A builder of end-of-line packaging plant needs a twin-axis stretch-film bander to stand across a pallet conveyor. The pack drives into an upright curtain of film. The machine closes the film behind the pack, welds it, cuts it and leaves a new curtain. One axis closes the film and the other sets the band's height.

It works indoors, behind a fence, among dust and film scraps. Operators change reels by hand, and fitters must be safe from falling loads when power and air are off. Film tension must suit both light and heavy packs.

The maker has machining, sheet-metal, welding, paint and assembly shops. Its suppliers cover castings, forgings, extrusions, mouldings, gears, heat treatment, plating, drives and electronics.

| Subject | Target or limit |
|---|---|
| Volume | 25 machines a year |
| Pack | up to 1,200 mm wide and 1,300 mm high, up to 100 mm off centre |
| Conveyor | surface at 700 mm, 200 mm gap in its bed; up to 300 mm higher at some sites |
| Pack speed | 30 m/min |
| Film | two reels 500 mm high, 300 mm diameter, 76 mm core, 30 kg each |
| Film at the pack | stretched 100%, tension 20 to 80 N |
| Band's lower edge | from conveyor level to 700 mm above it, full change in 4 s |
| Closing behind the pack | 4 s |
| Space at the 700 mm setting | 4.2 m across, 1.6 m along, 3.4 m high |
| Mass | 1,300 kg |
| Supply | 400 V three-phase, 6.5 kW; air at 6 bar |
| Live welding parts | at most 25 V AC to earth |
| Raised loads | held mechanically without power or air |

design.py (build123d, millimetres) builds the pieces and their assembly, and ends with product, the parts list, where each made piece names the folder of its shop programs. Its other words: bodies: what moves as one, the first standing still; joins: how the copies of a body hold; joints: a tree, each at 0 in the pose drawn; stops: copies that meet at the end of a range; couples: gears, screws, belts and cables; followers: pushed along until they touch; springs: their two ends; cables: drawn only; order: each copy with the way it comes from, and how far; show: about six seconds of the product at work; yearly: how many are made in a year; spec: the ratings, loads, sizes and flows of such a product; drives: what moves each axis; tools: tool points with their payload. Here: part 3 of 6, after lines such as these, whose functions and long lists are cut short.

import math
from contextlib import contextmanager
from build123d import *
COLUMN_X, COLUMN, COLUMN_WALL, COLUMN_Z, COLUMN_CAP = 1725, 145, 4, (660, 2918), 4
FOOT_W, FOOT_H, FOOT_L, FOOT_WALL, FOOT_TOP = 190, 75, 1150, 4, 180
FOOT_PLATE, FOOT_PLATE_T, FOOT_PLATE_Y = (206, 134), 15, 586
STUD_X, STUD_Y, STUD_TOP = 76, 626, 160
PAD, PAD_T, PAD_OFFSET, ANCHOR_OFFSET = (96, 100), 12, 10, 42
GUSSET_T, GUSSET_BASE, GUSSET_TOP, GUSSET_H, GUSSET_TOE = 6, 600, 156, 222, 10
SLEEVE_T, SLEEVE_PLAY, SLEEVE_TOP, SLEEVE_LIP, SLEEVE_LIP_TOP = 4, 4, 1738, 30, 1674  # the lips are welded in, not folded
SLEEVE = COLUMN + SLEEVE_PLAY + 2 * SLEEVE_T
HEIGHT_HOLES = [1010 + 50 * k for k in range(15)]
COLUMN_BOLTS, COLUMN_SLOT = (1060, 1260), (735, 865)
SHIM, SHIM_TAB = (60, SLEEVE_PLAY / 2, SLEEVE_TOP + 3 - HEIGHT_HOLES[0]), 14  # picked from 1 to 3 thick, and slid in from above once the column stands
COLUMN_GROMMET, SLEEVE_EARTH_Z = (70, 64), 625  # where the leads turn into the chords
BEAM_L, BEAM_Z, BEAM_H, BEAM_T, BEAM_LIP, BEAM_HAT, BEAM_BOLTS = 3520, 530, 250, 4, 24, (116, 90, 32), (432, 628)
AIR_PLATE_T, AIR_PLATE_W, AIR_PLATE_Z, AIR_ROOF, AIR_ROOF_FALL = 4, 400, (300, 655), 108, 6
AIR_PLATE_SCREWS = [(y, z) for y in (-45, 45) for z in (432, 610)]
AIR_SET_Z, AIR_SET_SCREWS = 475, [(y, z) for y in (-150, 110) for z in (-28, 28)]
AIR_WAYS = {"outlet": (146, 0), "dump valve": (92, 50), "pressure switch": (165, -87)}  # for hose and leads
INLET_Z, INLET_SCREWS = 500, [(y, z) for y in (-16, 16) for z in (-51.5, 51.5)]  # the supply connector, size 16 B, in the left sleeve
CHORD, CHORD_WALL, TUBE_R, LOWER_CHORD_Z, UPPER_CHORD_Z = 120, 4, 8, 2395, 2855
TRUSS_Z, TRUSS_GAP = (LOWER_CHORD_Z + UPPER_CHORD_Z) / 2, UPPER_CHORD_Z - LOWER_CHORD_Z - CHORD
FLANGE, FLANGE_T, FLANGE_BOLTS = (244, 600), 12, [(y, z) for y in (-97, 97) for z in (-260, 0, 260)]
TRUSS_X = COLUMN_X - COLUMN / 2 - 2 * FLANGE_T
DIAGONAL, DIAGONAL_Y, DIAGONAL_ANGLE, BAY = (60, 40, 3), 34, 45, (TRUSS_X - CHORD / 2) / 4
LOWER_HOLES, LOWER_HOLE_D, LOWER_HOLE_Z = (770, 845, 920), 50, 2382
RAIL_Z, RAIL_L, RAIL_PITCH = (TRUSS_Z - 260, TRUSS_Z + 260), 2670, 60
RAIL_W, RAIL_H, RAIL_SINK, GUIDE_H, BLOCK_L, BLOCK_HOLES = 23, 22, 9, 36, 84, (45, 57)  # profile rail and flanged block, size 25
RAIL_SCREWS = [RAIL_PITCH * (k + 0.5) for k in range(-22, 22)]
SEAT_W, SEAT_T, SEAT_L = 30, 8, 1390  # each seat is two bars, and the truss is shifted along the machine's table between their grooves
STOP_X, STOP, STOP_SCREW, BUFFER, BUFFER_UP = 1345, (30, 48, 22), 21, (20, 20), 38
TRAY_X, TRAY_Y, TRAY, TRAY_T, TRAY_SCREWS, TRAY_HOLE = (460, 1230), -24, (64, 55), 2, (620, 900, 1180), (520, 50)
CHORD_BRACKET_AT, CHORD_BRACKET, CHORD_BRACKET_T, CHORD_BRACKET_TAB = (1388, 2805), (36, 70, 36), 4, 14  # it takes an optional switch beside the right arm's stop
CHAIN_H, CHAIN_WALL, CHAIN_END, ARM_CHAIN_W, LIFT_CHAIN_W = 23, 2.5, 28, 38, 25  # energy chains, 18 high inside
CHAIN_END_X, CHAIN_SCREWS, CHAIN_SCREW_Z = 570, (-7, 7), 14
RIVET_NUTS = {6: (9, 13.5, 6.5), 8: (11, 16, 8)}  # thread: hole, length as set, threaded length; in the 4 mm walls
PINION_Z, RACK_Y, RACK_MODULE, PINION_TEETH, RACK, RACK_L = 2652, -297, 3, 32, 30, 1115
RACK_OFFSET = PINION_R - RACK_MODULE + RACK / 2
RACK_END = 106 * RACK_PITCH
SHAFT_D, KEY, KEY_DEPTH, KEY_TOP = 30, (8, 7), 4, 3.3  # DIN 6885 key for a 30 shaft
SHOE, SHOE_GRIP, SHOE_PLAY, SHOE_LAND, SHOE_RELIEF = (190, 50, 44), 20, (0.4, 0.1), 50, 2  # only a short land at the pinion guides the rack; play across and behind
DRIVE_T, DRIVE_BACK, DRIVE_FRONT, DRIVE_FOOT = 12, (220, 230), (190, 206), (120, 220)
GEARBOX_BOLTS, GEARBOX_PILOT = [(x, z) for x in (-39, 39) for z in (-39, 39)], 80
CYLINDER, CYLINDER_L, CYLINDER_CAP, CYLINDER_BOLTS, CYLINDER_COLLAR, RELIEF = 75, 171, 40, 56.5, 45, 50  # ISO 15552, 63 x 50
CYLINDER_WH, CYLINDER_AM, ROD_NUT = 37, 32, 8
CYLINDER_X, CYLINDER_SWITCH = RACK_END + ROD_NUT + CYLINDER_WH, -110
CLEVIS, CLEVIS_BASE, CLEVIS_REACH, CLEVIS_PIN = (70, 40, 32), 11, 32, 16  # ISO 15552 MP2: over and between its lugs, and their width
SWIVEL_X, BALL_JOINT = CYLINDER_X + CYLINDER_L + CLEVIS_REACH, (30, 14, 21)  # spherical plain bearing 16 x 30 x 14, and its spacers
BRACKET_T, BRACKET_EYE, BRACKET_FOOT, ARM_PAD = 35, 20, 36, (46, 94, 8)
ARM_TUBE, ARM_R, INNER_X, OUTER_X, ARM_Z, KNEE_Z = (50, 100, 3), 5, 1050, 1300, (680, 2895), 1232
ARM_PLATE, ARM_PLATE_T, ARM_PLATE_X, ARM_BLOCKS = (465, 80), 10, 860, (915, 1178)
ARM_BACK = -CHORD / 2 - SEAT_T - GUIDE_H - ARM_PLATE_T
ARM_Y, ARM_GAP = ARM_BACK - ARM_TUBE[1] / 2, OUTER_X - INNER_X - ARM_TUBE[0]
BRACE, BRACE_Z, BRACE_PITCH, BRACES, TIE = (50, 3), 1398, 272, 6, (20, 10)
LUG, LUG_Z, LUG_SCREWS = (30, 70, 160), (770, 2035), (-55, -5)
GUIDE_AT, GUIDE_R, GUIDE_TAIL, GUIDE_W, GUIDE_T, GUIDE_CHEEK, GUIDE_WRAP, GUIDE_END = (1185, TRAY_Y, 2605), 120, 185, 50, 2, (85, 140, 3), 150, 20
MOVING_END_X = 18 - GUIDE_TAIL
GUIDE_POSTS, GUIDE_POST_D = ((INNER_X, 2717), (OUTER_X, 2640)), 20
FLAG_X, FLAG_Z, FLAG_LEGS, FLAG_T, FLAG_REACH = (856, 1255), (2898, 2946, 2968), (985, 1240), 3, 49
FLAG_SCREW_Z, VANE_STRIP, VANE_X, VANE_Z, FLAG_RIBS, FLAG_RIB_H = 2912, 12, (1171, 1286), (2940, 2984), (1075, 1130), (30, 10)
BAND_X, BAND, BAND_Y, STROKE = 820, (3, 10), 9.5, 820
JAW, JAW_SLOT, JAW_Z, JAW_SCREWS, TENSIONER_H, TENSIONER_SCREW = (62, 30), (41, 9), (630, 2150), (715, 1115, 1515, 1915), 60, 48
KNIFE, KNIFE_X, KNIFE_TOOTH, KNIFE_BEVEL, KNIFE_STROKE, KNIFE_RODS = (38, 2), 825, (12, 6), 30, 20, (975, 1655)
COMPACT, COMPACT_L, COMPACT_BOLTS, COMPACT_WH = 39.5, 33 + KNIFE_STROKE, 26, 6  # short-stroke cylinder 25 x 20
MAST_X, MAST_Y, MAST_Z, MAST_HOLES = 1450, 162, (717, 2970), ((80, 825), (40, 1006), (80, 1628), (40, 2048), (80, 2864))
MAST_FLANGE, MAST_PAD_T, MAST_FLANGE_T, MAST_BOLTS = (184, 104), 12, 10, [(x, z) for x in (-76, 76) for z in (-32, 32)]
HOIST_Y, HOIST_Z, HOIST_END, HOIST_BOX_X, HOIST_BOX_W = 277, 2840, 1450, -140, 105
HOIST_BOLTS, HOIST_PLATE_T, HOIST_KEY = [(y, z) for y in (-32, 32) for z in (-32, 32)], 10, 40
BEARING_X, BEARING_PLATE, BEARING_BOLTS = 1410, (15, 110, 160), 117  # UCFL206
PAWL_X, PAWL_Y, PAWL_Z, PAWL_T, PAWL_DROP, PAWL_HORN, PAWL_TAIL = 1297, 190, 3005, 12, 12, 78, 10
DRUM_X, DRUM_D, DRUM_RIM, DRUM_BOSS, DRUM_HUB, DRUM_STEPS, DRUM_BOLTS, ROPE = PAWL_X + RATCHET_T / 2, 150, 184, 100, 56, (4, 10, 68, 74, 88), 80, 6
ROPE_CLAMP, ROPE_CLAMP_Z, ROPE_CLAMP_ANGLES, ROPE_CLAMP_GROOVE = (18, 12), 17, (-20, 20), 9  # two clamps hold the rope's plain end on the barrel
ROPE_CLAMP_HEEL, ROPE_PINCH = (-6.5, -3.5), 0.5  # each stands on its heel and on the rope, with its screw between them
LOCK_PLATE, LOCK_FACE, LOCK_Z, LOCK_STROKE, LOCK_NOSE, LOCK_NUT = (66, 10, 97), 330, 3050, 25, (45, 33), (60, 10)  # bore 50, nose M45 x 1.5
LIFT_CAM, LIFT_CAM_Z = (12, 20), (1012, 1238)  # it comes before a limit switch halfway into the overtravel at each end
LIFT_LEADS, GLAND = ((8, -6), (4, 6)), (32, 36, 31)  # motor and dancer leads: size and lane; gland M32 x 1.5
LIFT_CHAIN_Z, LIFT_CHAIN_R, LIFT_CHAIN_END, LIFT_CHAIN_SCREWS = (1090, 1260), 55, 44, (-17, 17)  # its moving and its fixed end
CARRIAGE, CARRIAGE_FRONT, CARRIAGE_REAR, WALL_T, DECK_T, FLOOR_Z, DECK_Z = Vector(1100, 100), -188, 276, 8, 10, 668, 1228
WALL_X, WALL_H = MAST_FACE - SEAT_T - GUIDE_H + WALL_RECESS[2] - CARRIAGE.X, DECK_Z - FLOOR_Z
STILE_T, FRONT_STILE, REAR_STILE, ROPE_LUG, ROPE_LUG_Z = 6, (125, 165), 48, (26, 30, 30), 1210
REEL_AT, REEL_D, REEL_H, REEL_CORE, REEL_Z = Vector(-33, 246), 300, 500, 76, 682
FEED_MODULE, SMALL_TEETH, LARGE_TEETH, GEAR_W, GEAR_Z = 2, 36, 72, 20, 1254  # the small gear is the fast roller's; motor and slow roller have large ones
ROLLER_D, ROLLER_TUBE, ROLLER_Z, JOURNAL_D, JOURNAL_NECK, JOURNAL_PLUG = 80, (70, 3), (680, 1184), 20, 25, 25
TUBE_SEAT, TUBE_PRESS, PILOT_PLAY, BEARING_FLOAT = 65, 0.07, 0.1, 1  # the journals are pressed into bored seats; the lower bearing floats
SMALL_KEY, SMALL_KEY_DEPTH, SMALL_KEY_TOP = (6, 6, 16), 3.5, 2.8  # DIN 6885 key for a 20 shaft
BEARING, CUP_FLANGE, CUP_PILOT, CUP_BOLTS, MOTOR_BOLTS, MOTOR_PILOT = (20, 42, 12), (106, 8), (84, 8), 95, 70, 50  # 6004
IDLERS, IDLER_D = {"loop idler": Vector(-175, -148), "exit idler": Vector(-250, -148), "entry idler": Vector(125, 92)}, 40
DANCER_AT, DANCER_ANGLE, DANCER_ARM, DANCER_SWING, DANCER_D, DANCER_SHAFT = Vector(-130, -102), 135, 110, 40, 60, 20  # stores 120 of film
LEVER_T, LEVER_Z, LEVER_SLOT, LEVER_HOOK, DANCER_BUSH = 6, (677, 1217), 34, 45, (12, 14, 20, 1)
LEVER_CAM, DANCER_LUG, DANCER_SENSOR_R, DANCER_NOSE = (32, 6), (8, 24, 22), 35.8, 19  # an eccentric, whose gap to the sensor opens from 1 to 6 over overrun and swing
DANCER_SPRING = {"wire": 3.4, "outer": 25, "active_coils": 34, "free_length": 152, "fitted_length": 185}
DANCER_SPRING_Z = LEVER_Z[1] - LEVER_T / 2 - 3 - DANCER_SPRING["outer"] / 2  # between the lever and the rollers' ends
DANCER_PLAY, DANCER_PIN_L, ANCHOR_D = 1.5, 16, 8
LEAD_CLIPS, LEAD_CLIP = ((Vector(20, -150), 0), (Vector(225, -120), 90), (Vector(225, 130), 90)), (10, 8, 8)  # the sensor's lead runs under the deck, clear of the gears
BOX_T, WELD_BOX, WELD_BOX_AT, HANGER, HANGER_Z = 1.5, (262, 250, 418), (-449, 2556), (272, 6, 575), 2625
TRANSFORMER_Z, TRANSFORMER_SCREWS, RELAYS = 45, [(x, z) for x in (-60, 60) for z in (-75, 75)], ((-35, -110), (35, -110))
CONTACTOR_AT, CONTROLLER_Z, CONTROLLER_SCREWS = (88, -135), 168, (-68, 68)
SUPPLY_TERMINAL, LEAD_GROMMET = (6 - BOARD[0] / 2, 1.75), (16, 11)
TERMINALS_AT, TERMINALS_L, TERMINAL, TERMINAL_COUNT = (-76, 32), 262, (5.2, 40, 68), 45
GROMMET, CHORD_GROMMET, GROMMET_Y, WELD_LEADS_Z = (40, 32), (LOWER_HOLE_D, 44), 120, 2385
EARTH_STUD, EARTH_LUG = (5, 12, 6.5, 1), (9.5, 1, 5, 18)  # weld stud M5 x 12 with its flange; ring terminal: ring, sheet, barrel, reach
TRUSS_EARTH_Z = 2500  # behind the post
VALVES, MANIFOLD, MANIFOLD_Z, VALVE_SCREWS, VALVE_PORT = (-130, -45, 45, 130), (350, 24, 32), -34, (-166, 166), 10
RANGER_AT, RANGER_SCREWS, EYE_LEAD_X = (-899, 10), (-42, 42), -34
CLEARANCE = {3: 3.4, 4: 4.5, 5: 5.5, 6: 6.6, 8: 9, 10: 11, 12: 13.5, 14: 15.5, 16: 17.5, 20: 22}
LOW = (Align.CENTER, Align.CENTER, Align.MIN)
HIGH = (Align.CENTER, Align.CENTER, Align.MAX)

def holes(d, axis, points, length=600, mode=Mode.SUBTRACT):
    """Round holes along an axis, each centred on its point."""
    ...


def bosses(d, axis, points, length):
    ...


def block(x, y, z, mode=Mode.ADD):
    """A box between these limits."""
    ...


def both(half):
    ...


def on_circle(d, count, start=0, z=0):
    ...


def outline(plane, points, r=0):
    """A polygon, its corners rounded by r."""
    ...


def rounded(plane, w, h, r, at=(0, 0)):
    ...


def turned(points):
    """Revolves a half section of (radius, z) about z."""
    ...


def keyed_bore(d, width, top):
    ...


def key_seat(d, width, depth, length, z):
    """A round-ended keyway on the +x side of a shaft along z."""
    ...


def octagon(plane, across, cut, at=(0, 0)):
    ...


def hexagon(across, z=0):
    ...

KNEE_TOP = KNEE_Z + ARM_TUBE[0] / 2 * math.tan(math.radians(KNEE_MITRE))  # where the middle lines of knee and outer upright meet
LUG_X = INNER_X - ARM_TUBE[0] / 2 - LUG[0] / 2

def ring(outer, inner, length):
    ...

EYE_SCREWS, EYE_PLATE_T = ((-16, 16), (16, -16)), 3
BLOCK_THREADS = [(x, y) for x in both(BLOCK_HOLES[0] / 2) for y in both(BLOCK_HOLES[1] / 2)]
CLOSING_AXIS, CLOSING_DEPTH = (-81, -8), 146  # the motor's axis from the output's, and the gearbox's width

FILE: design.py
def make_closing_gearmotor():
    """Its flange is on y = 0, the output shaft points to +y, the motor to +x."""
    y, z = CLOSING_AXIS
    with BuildPart() as unit:
        extrude(outline(Plane.XZ.offset(8), [(-58, 20), (-30, 62), (88, 62), (110, 20), (165, -20), (176, -108), (-40, -108), (-40, -50), (-58, -25)], 14), amount=CLOSING_DEPTH - 16)
        holes(150, "x", [(130, y, z)], 140)
        bosses(120, "y", [(0, -CLOSING_DEPTH / 2, 0)], CLOSING_DEPTH)
        bosses(GEARBOX_PILOT, "y", [(0, 2, 0)], 4)
        bosses(100, "x", [(110, y, z)], 120)
        with Locations(*[Location((112, y, z), (angle, 0, 0)) for angle in range(15, 180, 30)]):
            Box(112, 126, 6)  # ribs of the motor adapter
        bosses(160, "x", [(176, y, z)], 18)
        bosses(128, "x", [(195, y, z)], 24)
        extrude(octagon(Plane.YZ.offset(205), 140, 26, (y, z)), amount=180)
        extrude(octagon(Plane.YZ.offset(385), 150, 28, (y, z)), amount=62)  # brake
        extrude(octagon(Plane.YZ.offset(447), 144, 28, (y, z)), amount=2)
        extrude(octagon(Plane.YZ.offset(449), 150, 28, (y, z)), amount=68)  # fan cowl, with the encoder
        loft([octagon(Plane.YZ.offset(517), 150, 28, (y, z)).face(), octagon(Plane.YZ.offset(548), 118, 24, (y, z)).face()])
        block((292, 426), (y - 56, y + 56), (z + 60, z + 136))  # terminal box
        holes(24, "y", [(x, y - 56, z + 106) for x in (322, 360, 398)], 4)
        with Locations(*[(548, y + 12 * k, z) for k in range(-3, 4)]):
            Box(4, 5, 64, mode=Mode.SUBTRACT)  # air slots
        holes(54, "y", [(0, -CLOSING_DEPTH, 0)], 6)
        holes(7, "y", [(p.X, -CLOSING_DEPTH, p.Y) for p in on_circle(96, 8, 90)] + [(0, -CLOSING_DEPTH, 0)], 16)
        holes(40.2, "y", [(0, -55, 0)], 120)
        holes(56.4, "y", [(0, -50, 0)], 20.2)
        holes(8, "y", [(x, 0, z) for x, z in GEARBOX_BOLTS], 40)
    return unit.part


PINION_SEAT = DRIVE_T + (SHOE[1] - RACK + 1) / 2  # the shaft's shoulder, from the gearbox's flange
PINION_END, PINION_KEY = PINION_SEAT + RACK - 1.5, 25


def make_closing_output():
    with BuildPart() as shaft:
        turned([(0, -110), (20, -110), (20, -60), (28, -60), (28, -40), (20, -40), (20, PINION_SEAT), (SHAFT_D / 2, PINION_SEAT), (SHAFT_D / 2, PINION_END - 1), (SHAFT_D / 2 - 1, PINION_END), (0, PINION_END)])
        key_seat(SHAFT_D, KEY[0], KEY_DEPTH, PINION_KEY, PINION_SEAT + 14)
        holes(10, "z", [(0, 0, PINION_END)], 50)
    return shaft.part


CYLINDER_THREADS = [(x, y) for x in both(CYLINDER_BOLTS / 2) for y in both(CYLINDER_BOLTS / 2)]
CYLINDER_PORTS, COMPACT_PORTS = (-CYLINDER_CAP / 2, CYLINDER_CAP / 2 - CYLINDER_L), (-7, 7 - COMPACT_L)


def make_rack_cylinder():
    """Its front face is on z = 0, the rod points to +z, the ports to +y."""
    with BuildPart() as body:
        extrude(rounded(Plane.XY, CYLINDER - 3, CYLINDER - 3, 9), amount=-CYLINDER_L)
        for z in (0, CYLINDER_CAP - CYLINDER_L):
            extrude(rounded(Plane.XY.offset(z), CYLINDER, CYLINDER, 7.5), amount=-CYLINDER_CAP)
        with Locations(*[p + Vector(0, 0, -CYLINDER_L / 2) for p in on_circle(CYLINDER - 3, 4)]):
            Box(6, 6, CYLINDER_L - 2 * CYLINDER_CAP, mode=Mode.SUBTRACT)  # sensor slots
        bosses(CYLINDER_COLLAR, "z", [(0, 0, 11.5 - CYLINDER_L / 2)], CYLINDER_L + 31)
        holes(63, "z", [(0, 0, -CYLINDER_L / 2)], CYLINDER_L - 2 * CYLINDER_CAP)
        holes(20.2, "z", [(0, 0, 0)], 2 * CYLINDER_CAP + 2)
        holes(8, "z", [(x, y, z) for x, y in CYLINDER_THREADS for z in (0, -CYLINDER_L)], 32)
        bosses(18, "y", [(0, CYLINDER / 2, z) for z in CYLINDER_PORTS], 16)  # push-in fitting and silencer, G3/8
        block(both(3), (CYLINDER / 2 - 5, CYLINDER / 2 + 2), (CYLINDER_SWITCH - 14, CYLINDER_SWITCH + 14))  # magnetic switch
    return body.part


def make_cylinder_clevis():
    """Lies on the cylinder's rear face, x = 0; its pin is along z."""
    over, between, w = CLEVIS
    with BuildPart() as clevis:
        extrude(rounded(Plane.YZ, CYLINDER, CYLINDER, 7.5), amount=CLEVIS_BASE)
        for k in (1, -1):
            block((CLEVIS_BASE, CLEVIS_REACH), both(w / 2), (k * between / 2, k * over / 2))
            bosses(w, "z", [(CLEVIS_REACH, 0, k * (over + between) / 4)], (over - between) / 2)
        holes(CLEVIS_PIN, "z", [(CLEVIS_REACH, 0, 0)])
        holes(CLEARANCE[8], "x", [(0, y, z) for y, z in CYLINDER_THREADS])
        holes(CYLINDER_COLLAR + 0.1, "x", [(0, 0, 0)], 9)  # for the cylinder's spigot
    return clevis.part


def make_ball_joint():
    outside, wide, spacer = BALL_JOINT
    with BuildPart() as bearing:
        Cylinder(outside / 2, wide)
        Cylinder(spacer / 2, CLEVIS[1])
        holes(CLEVIS_PIN, "z", [(0, 0, 0)])
    return bearing.part


def make_rack_piston():
    back, front, tip = CYLINDER_CAP - CYLINDER_L, -CYLINDER_CAP - RELIEF, CYLINDER_WH + CYLINDER_AM
    with BuildPart() as rod:
        turned([(0, back), (31.4, back), (31.4, front), (10, front), (10, CYLINDER_WH), (8, CYLINDER_WH), (8, tip - 1), (7, tip), (0, tip)])
    return rod.part


def make_sealing_band():
    with BuildPart() as band:
        block((0, BAND[0]), both(BAND[1] / 2), (0, JAW_Z[1] - JAW_Z[0]))
    return band.part


def make_band_tensioner():
    """Stands on the jaw's end; two sprung fingers take the bands' ends, each with its terminal in an insulating shroud."""
    with BuildPart() as unit:
        block((14, 58), both(JAW[1] / 2), (0, TENSIONER_H))
        for y in both(BAND_Y):
            extrude(outline(Plane.XZ.offset(-y), [(-2, 0), (8, 0), (14, 8), (14, TENSIONER_H + 4), (10, TENSIONER_H + 4), (-2, 12)]), amount=BAND[1] / 2, both=True)
            bosses(11, "z", [(24, y, TENSIONER_H + 8)], 16)
            holes(5, "z", [(24, y, TENSIONER_H + 16)], 12)
            bosses(9, "x", [(68, y, TENSIONER_H - 10)], 22)
        bosses(6, "y", [(24, 0, 14), (34, 0, 40)], JAW[1] + 5)
        holes(CLEARANCE[5], "z", [(TENSIONER_SCREW, y, 0) for y in both(BAND_Y)])
    return unit.part

def make_knife_cylinder():
    """Its front face is on z = 0, the rod points to +z."""
    with BuildPart() as body:
        extrude(rounded(Plane.XY, COMPACT, COMPACT, 4), amount=-COMPACT_L)
        holes(25, "z", [(0, 0, -COMPACT_L / 2)], KNIFE_STROKE + 14)
        holes(10.2, "z", [(0, 0, 0)], 30)
        holes(4.2, "z", [(x, y, 0) for x in both(COMPACT_BOLTS / 2) for y in both(COMPACT_BOLTS / 2)])
        bosses(9, "y", [(0, COMPACT / 2, z) for z in COMPACT_PORTS], 12)  # push-in fittings, M5
        block((-COMPACT / 2 - 2, -COMPACT / 2), both(2.5), (-COMPACT_L + 4, -COMPACT_L / 2))  # magnetic switch
    return body.part


def make_knife_piston():
    back = -(COMPACT_L + KNIFE_STROKE + 14) / 2
    with BuildPart() as rod:
        turned([(0, back), (12.4, back), (12.4, back + 14), (5, back + 14), (5, COMPACT_WH), (3, COMPACT_WH), (3, COMPACT_WH - 12), (0, COMPACT_WH - 12)])
    return rod.part


def make_hoist_gearmotor():
    """Its flange is on x = 0, the hollow shaft lies along x, the motor hangs down."""
    x = HOIST_BOX_W / 2 + 5
    with BuildPart() as unit:
        extrude(outline(Plane.YZ, [(-56, 48), (56, 48), (56, -62), (34, -100), (-34, -100), (-56, -62)], 8), amount=HOIST_BOX_W)
        bosses(120, "z", [(x + 4, 0, -110)], 22)
        bosses(84, "z", [(x, 0, -135)], 32)
        extrude(octagon(Plane.XY.offset(-150), 130, 26, (x + 8, 0)), amount=-138)
        extrude(octagon(Plane.XY.offset(-288), 142, 28, (x + 8, 0)), amount=-114)  # brake, fan and encoder
        loft([octagon(Plane.XY.offset(-402), 142, 28, (x + 8, 0)).face(), octagon(Plane.XY.offset(-428), 112, 22, (x + 8, 0)).face()])
        block((x + 60, x + 150), both(54), (-328, -190))  # terminal box
        holes(7, "y", [(u, 56, v) for u in (14, HOIST_BOX_W - 14) for v in (34, -40)], 16)
        holes(45.2, "x", [(0, 0, 0)])
        holes(60.4, "x", [(HOIST_BOX_W / 2, 0, 0)], 30.2)
        holes(8, "x", [(0, y, z) for y, z in HOIST_BOLTS], 40)
    return unit.part


def make_hoist_output():
    with BuildPart() as sleeve:
        Cylinder(22.5, HOIST_BOX_W - 2)
        Cylinder(30, 30)
        keyed_bore(SHAFT_D, KEY[0], KEY_TOP)
    return sleeve.part


def make_hoist_bearing():
    """The housing with the insert's outer ring; sizes as UCFL206."""
    with BuildPart() as housing:
        extrude(outline(Plane.XY, [(-74, -11), (0, -42), (74, -11), (74, 11), (0, 42), (-74, 11)], 12), amount=14)
        turned([(0, 0), (40, 0), (40, 14), (37, 31), (0, 31)])
        bosses(6, "y", [(0, 42, 23)], 12)  # grease nipple
        holes(39.8, "z", [(0, 0, 0)])
        holes(50.2, "z", [(0, 0, 18)], 10.1)
        holes(16, "z", [(x, 0, 0) for x in both(BEARING_BOLTS / 2)])
    return housing.part


def make_hoist_bearing_ring():
    with BuildPart() as inner:
        turned([(SHAFT_D / 2, 2), (19.85, 2), (19.85, 13), (25, 13), (25, 23), (19.85, 23), (19.85, 40), (SHAFT_D / 2, 40)])
        holes(6, "x", [(SHAFT_D / 2 + 3, 0, 35.5)], 8)  # its grub screw
    return inner.part


LOCK_TIP = LOCK_FACE - PAWL_Y - PAWL_HORN


def make_lock_cylinder():
    """Its shoulder is on z = 0, the rod points to +z and is drawn out."""
    nose, length = LOCK_NOSE[0] / 2, LOCK_NOSE[1]
    with BuildPart() as body:
        turned([(0, -93), (27, -93), (30, -90), (30, -72), (28.5, -72), (28.5, -22), (30, -22), (30, 0), (nose, 0), (nose, length), (0, length)])
        bosses(16, "x", [(34, 0, -82)], 14)
        bosses(8, "z", [(36, 0, -94)], 16)  # the exhaust throttle's screw: it keeps the pawl up while the brake stops the hoist
        block((27, 36), both(5), (-50, -24))  # magnetic switch
        holes(50, "z", [(0, 0, -45)], LOCK_STROKE + 20)
        holes(20.2, "z", [(0, 0, 0)], 70)
    return body.part


def make_lock_piston():
    front = LOCK_STROKE / 2 - 35
    with BuildPart() as rod:
        turned([(0, front - 20), (24.9, front - 20), (24.9, front), (10, front), (10, LOCK_TIP), (0, LOCK_TIP)])
        fillet(rod.edges().group_by(Axis.Z)[-1], 8)
    return rod.part


def make_nose_nut():
    with BuildPart() as nut:
        extrude(hexagon(LOCK_NUT[0]), amount=LOCK_NUT[1])
        holes(LOCK_NOSE[0], "z", [(0, 0, 0)])
    return nut.part


def make_rope_clamp():
    """Its heel lies on the barrel, whose axis is along x; its groove presses the rope."""
    (w, h), under = ROPE_CLAMP, ROPE / 2 - ROPE_PINCH
    with BuildPart() as clamp:
        block((ROPE_CLAMP_HEEL[0], ROPE_CLAMP_GROOVE + 4), both(w / 2), (-1, h))
        holes(DRUM_D, "x", [(0, 0, -DRUM_D / 2)])
        block((ROPE_CLAMP_HEEL[1], w), both(w), (-1, under), Mode.SUBTRACT)
        holes(ROPE, "y", [(ROPE_CLAMP_GROOVE, 0, under)])
        holes(CLEARANCE[6], "z", [(0, 0, 0)])
    return clamp.part


def make_rope_terminal():
    with BuildPart() as terminal:
        turned([(0, -ROPE_LUG[2] - 22), (5, -ROPE_LUG[2] - 22), (5, 0), (7, 0), (7, 50), (4.5, 58), (0, 58)])
    return terminal.part


FEED_MOTOR_L, FEED_SEAT = 330, GEAR_Z - DECK_Z


def make_feed_gearmotor():
    """Its flange is on z = 0, the shaft points up, the terminal box to +x."""
    with BuildPart() as unit:
        turned([(0, 4), ((MOTOR_PILOT - PILOT_PLAY) / 2, 4), ((MOTOR_PILOT - PILOT_PLAY) / 2, 0), (45, 0), (45, -105), (42, -105), (42, -115), (48, -115), (48, 10 - FEED_MOTOR_L), (40, -FEED_MOTOR_L), (0, -FEED_MOTOR_L)])
        block((40, 84), both(34), (-210, -130))
        holes(26.2, "z", [(0, 0, 0)], 120)
        holes(40.4, "z", [(0, 0, -30)], 20.2)
        holes(6, "z", on_circle(MOTOR_BOLTS, 4, 45), 30)
    return unit.part


def make_feed_output():
    end = FEED_SEAT + GEAR_W - 0.5
    with BuildPart() as shaft:
        turned([(0, -55), (13, -55), (13, -40), (20, -40), (20, -20), (13, -20), (13, FEED_SEAT), (JOURNAL_D / 2, FEED_SEAT), (JOURNAL_D / 2, end - 0.8), (JOURNAL_D / 2 - 0.8, end), (0, end)])
        key_seat(JOURNAL_D, SMALL_KEY[0], SMALL_KEY_DEPTH, SMALL_KEY[2], FEED_SEAT + GEAR_W / 2 - 1)
        holes(6, "z", [(0, 0, end)], 40)
    return shaft.part


DANCER_AXLE_L = LEVER_Z[1] - LEVER_Z[0] - LEVER_T


def roller_axle(length):
    """A conveyor roller's fixed axle, with the inner rings of its bearings."""
    with BuildPart() as axle:
        Cylinder(7, length, align=LOW)
        bosses(22, "z", [(0, 0, 24), (0, 0, 500)], 8)
        holes(8, "z", [(0, 0, 0), (0, 0, length)], 36)
    return axle.part


def roller_shell(d, start):
    with BuildPart() as shell:
        bosses(d, "z", [(0, 0, start + 257)], 514)
        holes(d - 4, "z", [(0, 0, 262)], 450)
        holes(14.4, "z", [(0, 0, 262)])
        holes(22.1, "z", [(0, 0, 24), (0, 0, 500)], 8.1)
    return shell.part


def make_idler_axle():
    return roller_axle(WALL_H)


def make_idler_shell():
    return roller_shell(IDLER_D, 10)


def make_dancer_axle():
    return roller_axle(DANCER_AXLE_L)


def make_dancer_shell():
    return roller_shell(DANCER_D, 3)


def make_pivot_bush():
    bore, outside, flange, t = DANCER_BUSH
    with BuildPart() as bush:
        turned([(bore / 2 + 0.02, -9), (outside / 2, -9), (outside / 2, 0), (flange / 2, 0), (flange / 2, t), (bore / 2 + 0.02, t)])
    return bush.part


def make_bearing_inner_ring():
    return ring(27, BEARING[0], BEARING[2])


def make_bearing_outer_ring():
    return ring(BEARING[1], 27.1, BEARING[2])


def make_film_reel():
    return ring(REEL_D, REEL_CORE, REEL_H)


def make_inductive_switch():
    """M18 x 1, its face toward +z, its hexagon under z = 0."""
    with BuildPart() as switch:
        turned([(0, -38), (4, -38), (7, -30), (9, -30), (9, SWITCH_NOSE), (0, SWITCH_NOSE)])
        extrude(hexagon(24), amount=-4)
    return switch.part


SWITCH_NOSE = 18


def make_long_switch():
    """M18 x 1 with a long barrel."""
    with BuildPart() as switch:
        turned([(0, -38), (4, -38), (7, -30), (9, -30), (9, LONG_NOSE), (0, LONG_NOSE)])
        extrude(hexagon(24), amount=-4)
    return switch.part


LONG_NOSE = 54
LIFT_SWITCH_X = CARRIAGE.X + WALL_X + LIFT_CAM[0] + 4 + LONG_NOSE


def make_dancer_sensor():
    """M12 x 1."""
    with BuildPart() as sensor:
        turned([(0, -30), (3, -30), (5, -24), (6, -24), (6, DANCER_NOSE), (0, DANCER_NOSE)])
        extrude(hexagon(17), amount=-4)
    return sensor.part


def make_lead_clip():
    """Lies on z = 0; the lead passes along x."""
    length, reach, h = LEAD_CLIP
    with BuildPart() as clip:
        block(both(length / 2), (-4, 4), (0, h))
        block(both(length / 2), (0, reach + 5), (0, 2))
        holes(4.2, "x", [(0, 0, h / 2)])
        holes(CLEARANCE[4], "z", [(0, reach, 0)])
    return clip.part


def make_photo_eye():
    """Lies on x = 0 and looks down."""
    with BuildPart() as eye:
        extrude(rounded(Plane.YZ, 50, 50, 5), amount=-18)
        holes(12, "z", [(-9, y, -25) for y in both(9)], 2)
        holes(CLEARANCE[4], "x", [(0, y, z) for y, z in EYE_SCREWS])
    return eye.part


def make_laser_ranger():
    """Hangs under z = 0 and looks down."""
    with BuildPart() as ranger:
        extrude(rounded(Plane.XY, 104, 40, 5), amount=-4)
        extrude(rounded(Plane.XY, 66, 56, 5), amount=-82)
        holes(22, "z", [(x, 0, -82) for x in both(14)], 3)
        holes(CLEARANCE[6], "z", [(x, 0, 0) for x in RANGER_SCREWS])
    return ranger.part


def make_air_set():
    """Lies on x = 0; the air goes from the inlet at -y through shut-off valve, filter-regulator, soft-start and dump valves."""
    x = 52
    with BuildPart() as unit:
        for y in {y for y, _ in AIR_SET_SCREWS}:
            block((0, 4), (y - 9, y + 9), both(38))
            block((0, x), (y - 6, y + 6), both(16))
        bosses(24, "y", [(x, 0, 0)], 350)
        for y, w in ((-104, 46), (-50, 52), (14, 50), (78, 56), (146, 60)):
            extrude(rounded(Plane.XY.offset(-30), 54, w, 6, (x, y)), amount=56)
        bosses(44, "z", [(x, -104, 52)], 54)  # knobs
        bosses(46, "z", [(x, -50, 62)], 74)
        bosses(22, "z", [(x, 14, 42)], 34)
        bosses(46, "z", [(x, -50, -60)], 64)  # bowl and drain
        bosses(42, "z", [(x, -50, -114)], 46)
        bosses(22, "z", [(x, -50, -143)], 14)
        bosses(10, "z", [(x, -50, -157)], 18)
        bosses(42, "x", [(x + 38, -72, 4)], 26)  # gauge
        block((x - 15, x + 15), (46, 110), (26, 62))  # solenoid
        bosses(20, "z", [(x, 146, -50)], 44)
        block((x - 16, x + 16), (130, 205), (-104, -70))  # pressure switch
        holes(18.6, "y", [(x, -175, 0)], 24)  # G1/2
        holes(CLEARANCE[6], "x", [(0, y, z) for y, z in AIR_SET_SCREWS], 20)
    return unit.part


def make_valve_island():
    """Lies on y = 0: four valves on a manifold, whose push-in fittings and multi-pin plug look to +y."""
    length, deep, high = MANIFOLD
    with BuildPart() as island:
        block(both(length / 2), (0, deep), (MANIFOLD_Z - high / 2, MANIFOLD_Z + high / 2))
        for x in VALVES:
            block((x - 18, x + 18), (0, 22), (MANIFOLD_Z, 34))
            block((x - 15, x + 15), (0, 22), (34, 74))
            block((x - 14, x + 14), (22, 50), (42, 70))
        for x in VALVES[:2]:  # the regulators that set the weld force, with their gauges
            block((x - 18, x + 18), (22, 60), (-6, 30))
            bosses(28, "y", [(x, 66, 12)], 12)
            bosses(20, "x", [(x - 24, 44, 12)], 12)
        bosses(14, "y", [(x + k, deep, MANIFOLD_Z) for x in VALVES for k in both(VALVE_PORT)], 28)
        bosses(20, "y", [(x, deep, MANIFOLD_Z) for x in (0, sum(VALVES[:2]) / 2)], 28)
        holes(CLEARANCE[4], "y", [(x, 0, MANIFOLD_Z) for x in VALVE_SCREWS])
    return island.part


def make_weld_transformer():
    with BuildPart() as unit:
        block(both(75), (0, 4), both(88))
        block(both(90), (20, 110), both(62))
        block(both(48), (4, 20), both(62))
        extrude(rounded(Plane.XZ.offset(-110), 112, 84, 20), amount=-42)
        block(both(50), (112, 140), (-62, -42))  # terminals
        holes(CLEARANCE[6], "y", [(x, 0, z) for x, z in TRANSFORMER_SCREWS], 20)
    return unit.part


def make_solid_state_relay():
    with BuildPart() as relay:
        block(both(22.5), (0, 23), both(29))
        holes(9, "y", [(0, 23, z) for z in both(24)], 38)
        holes(CLEARANCE[4], "y", [(0, 0, z) for z in both(24)])
        bosses(7, "y", [(x, 24, z) for x in both(13) for z in both(21)], 4)
    return relay.part


def make_weld_contactor():
    with BuildPart() as contactor:
        block(both(22.5), (0, 4), both(29))
        block(both(22.5), (4, 50), both(19))
        block(both(22.5), (50, 73), both(12))
        holes(CLEARANCE[4], "y", [(0, 0, z) for z in both(24)])
    return contactor.part


def make_weld_controller():
    with BuildPart() as unit:
        block(both(75), (0, 4), both(28))
        block(both(62), (4, 100), both(28))
        block(both(56), (100, 110), (-24, -10))  # plug-in terminals
        holes(CLEARANCE[4], "y", [(x, 0, 0) for x in CONTROLLER_SCREWS], 20)
    return unit.part


def make_terminal_row():
    pitch, deep, high = TERMINAL
    with BuildPart() as row:
        block(both(TERMINALS_L / 2), (0, 7.5), both(17.5))  # top-hat rail
        with Locations(*[(pitch * (k - (TERMINAL_COUNT - 1) / 2), 7.5 + deep / 2, 0) for k in range(TERMINAL_COUNT)]):
            Box(pitch - 0.4, deep, high)
        block(both(pitch * (TERMINAL_COUNT - 1) / 2), (7.5, 30), both(high / 2 - 2))
        holes(4, "y", [(x, 0, 0) for x in both(TERMINALS_L / 2 - 8)], 20)
    return row.part


def make_supply_connector():
    """Lies on x = 0 and opens toward -x."""
    with BuildPart() as socket:
        block((-4, 0), both(21.5), both(56.5))
        extrude(rounded(Plane.YZ, 43, 93.5, 5), amount=-56)
        extrude(rounded(Plane.YZ.offset(-56), 35, 84, 3), amount=14, mode=Mode.SUBTRACT)
        bosses(3, "x", [(-46, y, 9 * k) for y in both(9) for k in range(-4, 4)], 12)  # one row short: the key
        holes(CLEARANCE[4], "x", [(0, y, z) for y, z in INLET_SCREWS], 10)
    return socket.part


def grommet(sizes, wall):
    hole, bore = (d / 2 for d in sizes)
    with BuildPart() as part:
        turned([(bore, -2.5), (hole + 2.5, -2.5), (hole + 2.5, 0), (hole, 0), (hole, wall), (hole + 1.2, wall), (hole, wall + 2.5), (bore, wall + 2.5)])
    return part.part


def make_grommet():
    return grommet(GROMMET, BOX_T)


def make_lead_grommet():
    return grommet(LEAD_GROMMET, CHORD_WALL)


def make_chord_grommet():
    return grommet(CHORD_GROMMET, CHORD_WALL)


def make_tray_grommet():
    return grommet(CHORD_GROMMET, CHORD_WALL + TRAY_T)


def make_column_grommet():
    return grommet(COLUMN_GROMMET, COLUMN_WALL)


def make_cable_gland():
    """Its hexagon bears on z = 0; the insert has a hole for each lead."""
    thread, flats, high = GLAND
    with BuildPart() as gland:
        turned([(0, -WALL_T), (thread / 2, -WALL_T), (thread / 2, 0), (0.48 * flats, 0), (0.48 * flats, 0.75 * high), (0.35 * flats, high), (0, high)])
        extrude(hexagon(flats), amount=7)
        extrude(hexagon(flats, 9), amount=11)
        for d, lane in LIFT_LEADS:
            holes(d, "z", [(lane, 0, 0)])
    return gland.part


def lift_chain_end(hole):
    """Stands on z = 0; the leads pass along x."""
    with BuildPart() as end:
        Box(CHAIN_END, LIFT_CHAIN_END, CHAIN_H, align=LOW)
        block(both(CHAIN_END), both(LIFT_CHAIN_W / 2), (CHAIN_WALL, CHAIN_H - CHAIN_WALL), Mode.SUBTRACT)
        holes(hole, "z", [(0, y, 0) for y in LIFT_CHAIN_SCREWS])
    return end.part


def make_lift_chain_fixed_end():
    return lift_chain_end(4)


def make_lift_chain_moving_end():
    return lift_chain_end(CLEARANCE[4])


FIXED_END_W, MOVING_END_W = TRAY[0] - 2 * TRAY_T, GUIDE_W - 0.4


def arm_chain_end(w):
    """Stands on z = 0, and is screwed from the side; the leads pass along x."""
    with BuildPart() as end:
        Box(CHAIN_END, w, CHAIN_H, align=LOW)
        chamfer(end.edges().filter_by(Axis.X).group_by(Axis.Z)[0], 2)
        block(both(CHAIN_END), both(ARM_CHAIN_W / 2), (CHAIN_WALL, CHAIN_H - CHAIN_WALL), Mode.SUBTRACT)
        holes(4, "y", [(x, 0, CHAIN_SCREW_Z) for x in CHAIN_SCREWS])
    return end.part


def make_arm_chain_fixed_end():
    return arm_chain_end(FIXED_END_W)


def make_arm_chain_moving_end():
    return arm_chain_end(MOVING_END_W)


def make_earth_stud():
    d, length, flange, high = EARTH_STUD
    with BuildPart() as stud:
        turned([(0, 0), (flange / 2, 0), (flange / 2, high), (d / 2, high), (d / 2, length - 0.5), (d / 2 - 0.5, length), (0, length)])
    return stud.part


def make_earth_lug():
    """The wire leaves along +x."""
    eye, t, barrel, reach = EARTH_LUG
    with BuildPart() as lug:
        Cylinder(eye / 2, t, align=LOW)
        block((0, reach / 2), both(barrel / 2 - 0.5), (0, t))
        bosses(barrel, "x", [(reach - 5, 0, barrel / 2 + 0.2)], 10)
        holes(5.3, "z", [(0, 0, 0)])
    return lug.part


def make_rivet_nut(d):
    hole, length, threaded = RIVET_NUTS[d]
    with BuildPart() as nut:
        turned([(d / 2, -length), (hole / 2 - 0.4, -length), (hole / 2, 0.4 - length), (hole / 2, 0), (d / 2 + 0.6, 0), (d / 2 + 0.6, threaded - length), (d / 2, threaded - length)])
    return nut.part


LEVER_UNDER = LEVER_Z[1] - LEVER_T / 2


def spring_anchor(d, reach):
    """Its hexagon bears on z = 0, its thread is d long; the groove for the spring's loop is so far from it."""
    shank, groove, head = ANCHOR_D / 2, ANCHOR_D / 2 - 1, reach + DANCER_SPRING["wire"]
    near, far = (reach + k for k in both(DANCER_SPRING["wire"] / 2 + 0.2))
    with BuildPart() as post:
        turned([(0, -d), (d / 2 - 0.5, -d), (d / 2, 0.5 - d), (d / 2, 0), (shank, 0), (shank, near), (groove, near), (groove, far), (shank, far),
                (shank, head), (shank + 2, head), (shank + 2, head + 2), (0, head + 2)])
        extrude(hexagon(HEXAGONS[d][0]), amount=2.5)
    return post.part


def make_short_spring_anchor():
    return spring_anchor(8, LEVER_UNDER - DANCER_SPRING_Z)


def make_long_spring_anchor():
    return spring_anchor(8, DECK_Z - DANCER_SPRING_Z)


def make_slot_nut():
    with BuildPart() as nut:
        block((0, 4), both(10), both(6.5))
        block((-2, 0), both(10), both(3.9))
        holes(6, "x", [(0, 0, 0)])
    return nut.part


def make_flange_nut():
    with BuildPart() as nut:
        Cylinder(7.1, 1.2, align=LOW)
        extrude(hexagon(10), amount=6)
        holes(6, "z", [(0, 0, 0)])
    return nut.part


# ---- Standard parts

SOCKET_HEADS = {3: (5.5, 2.5), 4: (7, 3), 5: (8.5, 4), 6: (10, 5), 8: (13, 6), 10: (16, 8), 12: (18, 10)}  # ISO 4762: head, key
BUTTON_HEADS = {4: (7.6, 2.2, 2.5), 5: (9.5, 2.75, 3), 6: (10.5, 3.3, 4), 8: (14, 4.4, 5)}  # ISO 7380: head, height, key
HEXAGONS = {4: (7, 2.8, 3.2), 5: (8, 3.5, 4.7), 6: (10, 4, 5.2), 8: (13, 5.3, 6.8), 10: (16, 6.4, 8.4), 12: (18, 7.5, 10.8), 14: (21, 8.8, 12.8), 16: (24, 10, 14.8), 20: (30, 12.5, 18)}  # flats, ISO 4017 head, ISO 4032 nut


def make_screw(d, length):
    head, key = SOCKET_HEADS[d]
    with BuildPart() as screw:
        turned([(0, -length), (0.4 * d, -length), (d / 2, 0.1 * d - length), (d / 2, 0), (head / 2, 0), (head / 2, 0.9 * d), (0.45 * head, d), (0, d)])
        extrude(hexagon(key, d), amount=-0.55 * d, mode=Mode.SUBTRACT)
    return screw.part


def make_button_screw(d, length, head=None):
    across, high, key = head or BUTTON_HEADS[d]
    with BuildPart() as screw:
        turned([(0, -length), (0.4 * d, -length), (d / 2, 0.1 * d - length), (d / 2, 0), (across / 2, 0), (across / 2, 0.15 * high), (0.4 * across, 0.65 * high), (0.24 * across, high), (0, high)])
        extrude(hexagon(key, high), amount=-0.6 * high, mode=Mode.SUBTRACT)
    return screw.part


def make_bolt(d, length):
    with BuildPart() as bolt:
        extrude(hexagon(HEXAGONS[d][0]), amount=HEXAGONS[d][1])
        Cylinder(d / 2, length, align=HIGH)
        chamfer(bolt.edges().group_by(Axis.Z)[0], 0.6)
    return bolt.part


def make_nut(d, high=None):
    with BuildPart() as nut:
        extrude(hexagon(HEXAGONS[d][0]), amount=high or HEXAGONS[d][2])
        holes(d, "z", [(0, 0, 0)])
    return nut.part


def make_lock_nut(d):
    """ISO 7040, with its nylon ring."""
    flats, _, high = HEXAGONS[d]
    with BuildPart() as nut:
        extrude(hexagon(flats), amount=high)
        Cylinder(0.47 * flats, high + 0.3 * d, align=LOW)
        holes(d, "z", [(0, 0, 0)])
    return nut.part


def make_stud(d, length):
    with BuildPart() as stud:
        Cylinder(d / 2, length, align=HIGH)
        chamfer(stud.edges().filter_by(GeomType.CIRCLE), 0.08 * d)
    return stud.part


SHOULDER_SCREWS = {12: (10, 16, 18, 8, 6), 16: (12, 18, 24, 11, 8)}  # ISO 7379: thread, its length, head, its height, key


def make_shoulder_screw(d, length):
    thread, tail, head, high, key = SHOULDER_SCREWS[d]
    r, end = d / 2 - 0.02, -length - tail
    with BuildPart() as screw:
        turned([(0, end), (thread / 2 - 0.8, end), (thread / 2, end + 1), (thread / 2, -length), (r, -length), (r, 0), (head / 2, 0), (head / 2, high), (0, high)])
        extrude(hexagon(key, high), amount=-5, mode=Mode.SUBTRACT)
    return screw.part


def make_key(width, high, length):
    """DIN 6885 A, along z, its underside on x = 0."""
    with BuildPart() as key:
        with BuildSketch(Plane.YZ):
            SlotOverall(length, width, rotation=90)
        extrude(amount=high)
    return key.part


# ---- Putting it together

UP, DOWN, OUT, IN, REAR, FRONT = Vector(0, 0, 1), Vector(0, 0, -1), Vector(1, 0, 0), Vector(-1, 0, 0), Vector(0, 1, 0), Vector(0, -1, 0)
HANDS = {1: "right", -1: "left"}
places, bodies, joins, order, springs, named = {}, {"frame": []}, [], [], [], {}


def heading(angle):
    return OUT.rotate(Axis.Z, angle)


def join(how, first, *others):
    joins.extend([first, other, how] for other in others)


class Fitter:
    """Places copies on one side of the machine and on one body, and notes the order in which they go in. The left side is the right one's mirror."""

    def __init__(self, side=1, body="frame"):
        self.side, self.hand, self.body = side, HANDS[side], body

    def on(self, body):
        return Fitter(self.side, f"{self.hand} {body}")

    def vector(self, v):
        v = Vector(v)
        return [round(c, 4) + 0.0 for c in (self.side * v.X, v.Y, v.Z)]

    def place(self, name, at, z=UP, x=None, even="y"):
        """One copy, its z and x axes along these ways; even: the axis along which the piece is symmetric, so that it serves on both sides."""
        x = x or (REAR if abs(z.X) > 0.99 else OUT)
        mirror = lambda v, axis: Vector(self.side * v.X, v.Y, v.Z) * (self.side if even == axis else 1)
        places.setdefault(name, []).append(Plane(mirror(Vector(at), ""), x_dir=mirror(x, "x"), z_dir=mirror(z, "z")).location)
        copy = f"{name}-{len(places[name])}"
        bodies.setdefault(self.body, []).append(copy)
        return copy

    def step(self, copies, come, travel, *then):
        """then: further moves, where the first doesn't lead out."""
        way = {"path": [self.vector(move) for move in (come * travel, *then)]} if then else {"from": self.vector(come), "travel": travel}
        order.append({"put": list(copies), **way})

    def put(self, name, at, come=UP, travel=60, **lie):
        copy = self.place(name, at, **lie)
        self.step([copy], come, travel)
        return copy

    def put_all(self, name, points, come=UP, travel=60, **lie):
        copies = [self.place(name, at, **lie) for at in points]
        self.step(copies, come, travel)
        return copies

    def screws(self, name, points, out, travel=None, then=()):
        """Screws or nuts that bear on these points and come from out."""
        length = float(name.rpartition("x")[2]) if name.startswith(("Screw", "Bolt", "Button", "Tapping")) else 20
        copies = [self.place(name, at, z=out) for at in points]
        self.step(copies, out, travel or length + 5, *then)
        return copies

    def rail_screws(self, points, out, blocks, along):
        """The screws that the blocks hide come last, with the blocks pushed two pitches toward the rail's middle."""
        reach = [Vector(p).dot(along) for p in points]
        hidden = [any(abs(at - place) < BLOCK_L / 2 + 10 for place in blocks.values()) for at in reach]
        for late in (False, True):
            self.screws("Screw M6x20", [p for p, under in zip(points, hidden) if under == late], out)
        order[-1]["aside"] = {copy: list(along * math.copysign(2 * RAIL_PITCH, sum(reach) / len(reach) - place)) for copy, place in blocks.items()}

    def rivet_nuts(self, d, wall, points, out):
        """Set in a tube's wall, flush with these points of its face; they are upset behind it, and "crimp" is the nearest join"""
        join("crimp", wall, *self.screws(f"Rivet nut M{d}", points, out))

    def earth_lug(self, name, at, out, along):
        """The wire's end is noted under this name."""
        self.put("Earth lug", at, out, 20, z=out, x=along)
        end = Vector(at) + along * EARTH_LUG[3] + out * (EARTH_LUG[2] / 2 + 0.2)
        named[name, "earth"] = [Vector(self.vector(p)) for p in (end, end + along * 14)]

    def earth(self, name, sheet, at, out, along):
        """A stud of its own, welded on before painting and left bare, with ring terminal and nut"""
        join("weld", self.put("Earth stud", at, out, 20, z=out), sheet)
        self.earth_lug(name, Vector(at) + out * EARTH_STUD[3], out, along)
        self.screws("Nut M5", [Vector(at) + out * (EARTH_STUD[3] + EARTH_LUG[1])], out)

    @contextmanager
    def group(self, name, come=UP, travel=100, paired=True, then=()):
        """What is put inside is built aside first, and goes in as one."""
        start, name = len(order), f"{self.hand} {name}" if paired else name
        yield
        order[start:] = [{"group": name, "steps": order[start:]}]
        self.step([f"@{name}"], come, travel, *then)

    def spring(self, copy, body, start, end):
        springs.append({"copy": copy, "from": [self.body, self.vector(start)], "to": [body, self.vector(end)]})


def fit_stand(f):
    plate_z, outside = FOOT_TOP - FOOT_H - FOOT_PLATE_T, COLUMN_X + SLEEVE / 2
    studs = [(COLUMN_X + x, y) for x in both(STUD_X) for y in both(STUD_Y)]
    f.step([f.place("Floor pad", (x, y, 0), x=OUT * (y / STUD_Y), even="x") for x, y in studs], UP, 30)
    f.put_all("Levelling stud", [(x, y, STUD_TOP) for x, y in studs], UP, 30)
    f.screws("Nut M20", [(x, y, PAD_T) for x, y in studs], UP, 160)
    f.screws("Nut M20", [(x, y, plate_z - HEXAGONS[20][2]) for x, y in studs], UP, 100)
    with f.group("foot"):
        tube = f.put("Foot tube", (COLUMN_X, 0, FOOT_TOP - FOOT_H / 2))
        join("weld", tube, *(f.put("Foot plate", (COLUMN_X, k * FOOT_PLATE_Y, plate_z + FOOT_PLATE_T / 2), DOWN, x=OUT * k, even="x") for k in (-1, 1)))
        sleeve = f.put("Sleeve", (COLUMN_X, 0, FOOT_TOP))
        join("weld", sleeve, tube, *f.put_all("Sleeve lip", [(COLUMN_X + (SLEEVE_T - SLEEVE) / 2, y, FOOT_TOP) for y in both((SLEEVE - SLEEVE_T - SLEEVE_LIP) / 2)], IN))
        for k in (1, -1):
            join("weld", f.put("Gusset", (COLUMN_X + k * (SLEEVE + GUSSET_T) / 2, 0, FOOT_TOP), OUT * k), tube, sleeve)
        f.earth(f"{f.hand} sleeve", sleeve, (outside - SLEEVE_T, 0, SLEEVE_EARTH_Z), IN, DOWN)
    f.screws("Nut M20", [(x, y, plate_z + FOOT_PLATE_T) for x, y in studs], UP, 70)
    if f.side > 0:
        plate = f.put("Air plate", (outside, 0, AIR_SET_Z), OUT)
        f.screws("Button screw M6x16", [(outside + AIR_PLATE_T, y, z) for y, z in AIR_PLATE_SCREWS], OUT)
        f.screws("Nut M6", [(outside - SLEEVE_T, y, z) for y, z in AIR_PLATE_SCREWS], IN)
        join("snap", plate, *f.put_all("Lead grommet", [(outside + AIR_PLATE_T, y, AIR_SET_Z + z) for y, z in AIR_WAYS.values()], OUT, 15, z=IN))
        f.put("Air set", (outside + AIR_PLATE_T, 0, AIR_SET_Z), OUT, 130)
        f.screws("Screw M6x16", [(outside, y, AIR_SET_Z + z) for y, z in AIR_SET_SCREWS], IN)
        for y, z in AIR_SET_SCREWS:
            f.screws("Nut M6", [(outside + AIR_PLATE_T + 4, y, AIR_SET_Z + z)], OUT, 10, [UP * 3 * z])
    else:
        f.put("Supply connector", (outside - SLEEVE_T, 0, INLET_Z), IN, 160)
        f.screws("Screw M4x8", [(outside - SLEEVE_T - 4, y, INLET_Z + z) for y, z in INLET_SCREWS], IN, 300)

def fit_portal(right, left):
    right.put("Lower beam", (0, -SLEEVE / 2, BEAM_Z), FRONT)
    for f in (right, left):
        f.screws("Bolt M12x25", [(COLUMN_X, -SLEEVE / 2 - BEAM_T, z) for z in BEAM_BOLTS], FRONT)
        f.screws("Nut M12", [(COLUMN_X, SLEEVE_T - SLEEVE / 2, z) for z in BEAM_BOLTS], REAR, 55, [IN * 200])
        with f.group("column", UP, SLEEVE_TOP - COLUMN_Z[0] + 10):
            column = f.put("Column", (COLUMN_X, 0, COLUMN_Z[0]))
            join("weld", column, f.put("Column cap", (COLUMN_X, 0, COLUMN_Z[1])), f.put("End flange", (TRUSS_X + 1.5 * FLANGE_T, 0, TRUSS_Z), IN))
            f.earth(f"{f.hand} column", column, (COLUMN_X + COLUMN / 2 - COLUMN_WALL, 0, sum(COLUMN_SLOT) / 2), IN, DOWN)
            join("snap", column, *f.put_all("Column grommet", [(COLUMN_X - COLUMN / 2, 0, z) for z in (LOWER_CHORD_Z, UPPER_CHORD_Z)], IN, 30, z=OUT))
        for out in (FRONT, REAR):
            f.put("Column shim", (COLUMN_X, out.Y * (COLUMN + SHIM[1]) / 2, HEIGHT_HOLES[0]), UP, SHIM[2] + 10, x=OUT * out.Y, even="x")
            f.screws("Bolt M12x25", [(COLUMN_X, out.Y * SLEEVE / 2, z) for z in COLUMN_BOLTS], out)
            f.screws("Nut M12", [(COLUMN_X, out.Y * (COLUMN / 2 - COLUMN_WALL), z) for z in COLUMN_BOLTS], -out, 45, [IN * 200])
    face, slope = CHORD / 2, math.radians(DIAGONAL_ANGLE)
    with right.group("truss", UP, FLANGE[1] + 20, False):
        lower, post = right.put("Lower chord", (0, 0, LOWER_CHORD_Z)), right.put("Post", (0, 0, TRUSS_Z))
        diagonals = [f.put("Diagonal", (face + BAY * (k + 0.5), DIAGONAL_Y, TRUSS_Z), REAR, z=FRONT * rise, x=Vector(math.cos(slope), 0, rise * math.sin(slope)), even="z")
                     for f in (right, left) for k, rise in enumerate((-1, 1, -1, 1))]
        upper = right.put("Upper chord", (0, 0, UPPER_CHORD_Z))
        named.update({"lower chord": lower, "upper chord": upper})
        flanges = [f.put("End flange", (TRUSS_X + FLANGE_T / 2, 0, TRUSS_Z), OUT) for f in (right, left)]
        for chord, z, rail in zip((lower, upper), (LOWER_CHORD_Z, UPPER_CHORD_Z), RAIL_Z):
            join("weld", chord, post, *diagonals, *flanges, *(f.put("Rail seat", (0, -face, rail), FRONT, z=FRONT) for f in (right, left)))
            join("weld", chord, *(f.put("Mast pad", (MAST_X, face + MAST_PAD_T / 2, z), REAR) for f in (right, left)))
        join("weld", post, right.put("Drive pad", (0, -face - DRIVE_T / 2, PINION_Z), FRONT))
        join("weld", upper, right.put("Hoist plate", (HOIST_BOX_X - HOIST_PLATE_T / 2, HOIST_Y, HOIST_Z), REAR))
        join("weld", upper, right.put("Chord bracket", (CHORD_BRACKET_AT[0], -face, CHORD_BRACKET_AT[1]), FRONT))
        right.earth("truss", post, (0, face, TRUSS_EARTH_Z), REAR, UP)
    for f in (right, left):
        f.screws("Bolt M16x45", [(TRUSS_X + 2 * FLANGE_T, y, TRUSS_Z + z) for y, z in FLANGE_BOLTS], OUT)
        f.screws("Nut M16", [(TRUSS_X, y, TRUSS_Z + z) for y, z in FLANGE_BOLTS], IN, 25)
        top = LOWER_CHORD_Z + face
        f.rivet_nuts(6, lower, [(x, TRAY_Y, top) for x in TRAY_SCREWS], UP)
        f.put("Cable tray", (TRAY_X[0], TRAY_Y, top), FRONT, 120)
        f.screws("Button screw M6x16", [(x, TRAY_Y, top + TRAY_T) for x in TRAY_SCREWS], UP, 80, [FRONT * 200])
        join("snap", lower, f.put("Tray grommet", (TRAY_HOLE[0], TRAY_Y, top + TRAY_T), UP, 15, z=DOWN))
        f.put("Arm chain fixed end", (CHAIN_END_X, TRAY_Y, top + TRAY_T), even="x")
        f.screws("Button screw M4x12", [(CHAIN_END_X + x, TRAY_Y - TRAY[0] / 2, top + TRAY_T + CHAIN_SCREW_Z) for x in CHAIN_SCREWS], FRONT)
        join("snap", lower, *f.put_all("Chord grommet", [(x, face, LOWER_HOLE_Z) for x in LOWER_HOLES], REAR, 15, z=FRONT))
    seat = -face - SEAT_T
    for z in RAIL_Z:
        blocks = {f.on("arm").place("Arm block", (x, seat, z), z=FRONT): f.side * x for f in (right, left) for x in ARM_BLOCKS}
        right.step([right.place("Arm rail", (0, seat, z), z=FRONT), *blocks], FRONT, 60)
        right.rail_screws([(x, seat - RAIL_H + RAIL_SINK, z) for x in RAIL_SCREWS], FRONT, blocks, OUT)
        for f in (right, left):
            f.put("Rail stop", (STOP_X, seat, z), FRONT, even="z")
            f.screws("Screw M8x60", [(STOP_X + STOP_SCREW, seat - STOP[1], z)], FRONT)
            named[f.hand, "buffer", z] = f.put("Rubber buffer", (STOP_X, seat - BUFFER_UP, z), IN, 12, z=IN)


def rack_z(side):
    return PINION_Z + side * RACK_OFFSET


def fit_arm(f):
    middle, front, lean = (INNER_X + OUTER_X) / 2, ARM_Y - ARM_TUBE[1] / 2, math.sqrt(0.5)
    swivel = Vector(SWIVEL_X, RACK_Y, rack_z(f.side))
    with f.group("arm frame", UP, 32, then=[FRONT * 200]):
        inner = f.put("Inner upright", (INNER_X, ARM_Y, ARM_Z[0]))
        knee = f.put("Knee", (OUTER_X, ARM_Y, KNEE_TOP), OUT, z=Vector(lean, 0, lean), x=Vector(lean, 0, -lean))
        outer = f.put("Outer upright", (OUTER_X, ARM_Y, KNEE_TOP))
        join("weld", knee, inner, outer)
        for k in range(BRACES):
            rise = 1 if k % 2 else -1
            join("weld", f.put("Brace", (middle, ARM_Y, BRACE_Z + k * BRACE_PITCH), FRONT, 100, z=Vector(lean, 0, rise * lean), x=Vector(lean, 0, -rise * lean)), inner, outer)
        for z in (RAIL_Z[0], ARM_Z[1] - TIE[1] / 2):
            join("weld", f.put("Arm tie", (middle, front + TIE[0] / 2, z), FRONT), inner, outer)
        for z in RAIL_Z:
            named[f.hand, "arm plate", z] = plate = f.put("Arm plate", (ARM_PLATE_X, ARM_BACK + ARM_PLATE_T / 2, z), REAR)
            join("weld", plate, inner, outer)
        pad, bracket = f.put("Arm pad", (OUTER_X, front - ARM_PAD[2] / 2, swivel.Z), FRONT), f.put("Cylinder bracket", swivel, FRONT, even="z")
        join("weld", pad, outer, bracket)
        join("weld", inner, *f.put_all("Bar lug", [(LUG_X, ARM_Y, z) for z in LUG_Z], IN))
        posts = [f.put("Guide post", (x, ARM_BACK, z), REAR, z=REAR) for x, z in GUIDE_POSTS]
        for post, upright in zip(posts, (inner, outer)):
            join("weld", post, upright)
        cheek_at = lambda k: Vector(GUIDE_AT) + REAR * k * (GUIDE_W + GUIDE_CHEEK[2]) / 2
        cheek = f.put("Guide cheek", cheek_at(-1), REAR)
        join("weld", cheek, *posts)
        join("weld", f.put("Guide band", GUIDE_AT, REAR), cheek, f.put("Guide cheek", cheek_at(1), REAR))
        end = Vector(GUIDE_AT) + Vector(MOVING_END_X, 0, GUIDE_R)
        f.put("Arm chain moving end", end + FRONT * (GUIDE_W - MOVING_END_W) / 2, even="x")
        f.screws("Screw M4x8", [end + Vector(x, -GUIDE_W / 2 - GUIDE_CHEEK[2], CHAIN_SCREW_Z) for x in CHAIN_SCREWS], FRONT)
        join("press", bracket, f.put("Ball joint", swivel))
    f.screws("Screw M8x20", [(at + x, ARM_BACK, rail + z) for rail in RAIL_Z for at in ARM_BLOCKS for x, z in BLOCK_THREADS], FRONT)
    at, rack = Vector(CYLINDER_X, RACK_Y, swivel.Z), f.on("rack")
    with f.group("cylinder", IN, 90):
        named[f.hand, "cylinder"] = [f.place("Rack cylinder", at, z=IN), rack.place("Rack piston", at, z=IN)]
        f.step(named[f.hand, "cylinder"], UP, 60)
        f.put("Cylinder clevis", at + OUT * CYLINDER_L, OUT)
        f.screws("Screw M8x25", [at + Vector(CYLINDER_L + CLEVIS_BASE, y, z) for y, z in CYLINDER_THREADS], OUT, 45)
    f.screws("Clevis pin", [swivel + UP * CLEVIS[0] / 2], UP, 100)
    f.screws("Lock nut M12", [swivel + DOWN * CLEVIS[0] / 2], DOWN)
    rack.screws("Rod nut", [(RACK_END + ROD_NUT, RACK_Y, swivel.Z)], IN, 40)
    if f.side > 0:
        with f.group("flag", UP, paired=False):
            flag = f.put("Switch flag", (FLAG_X[0], ARM_BACK, FLAG_SCREW_Z))
            join("weld", flag, f.put("Flag vane", (FLAG_X[0], ARM_BACK + FLAG_REACH + FLAG_T / 2, FLAG_Z[2]), REAR), *f.put_all("Flag rib", [(x, ARM_BACK, FLAG_Z[2]) for x in FLAG_RIBS]))
        f.screws("Screw M6x12", [(x, ARM_BACK - FLAG_T, FLAG_SCREW_Z) for x in FLAG_LEGS], FRONT)
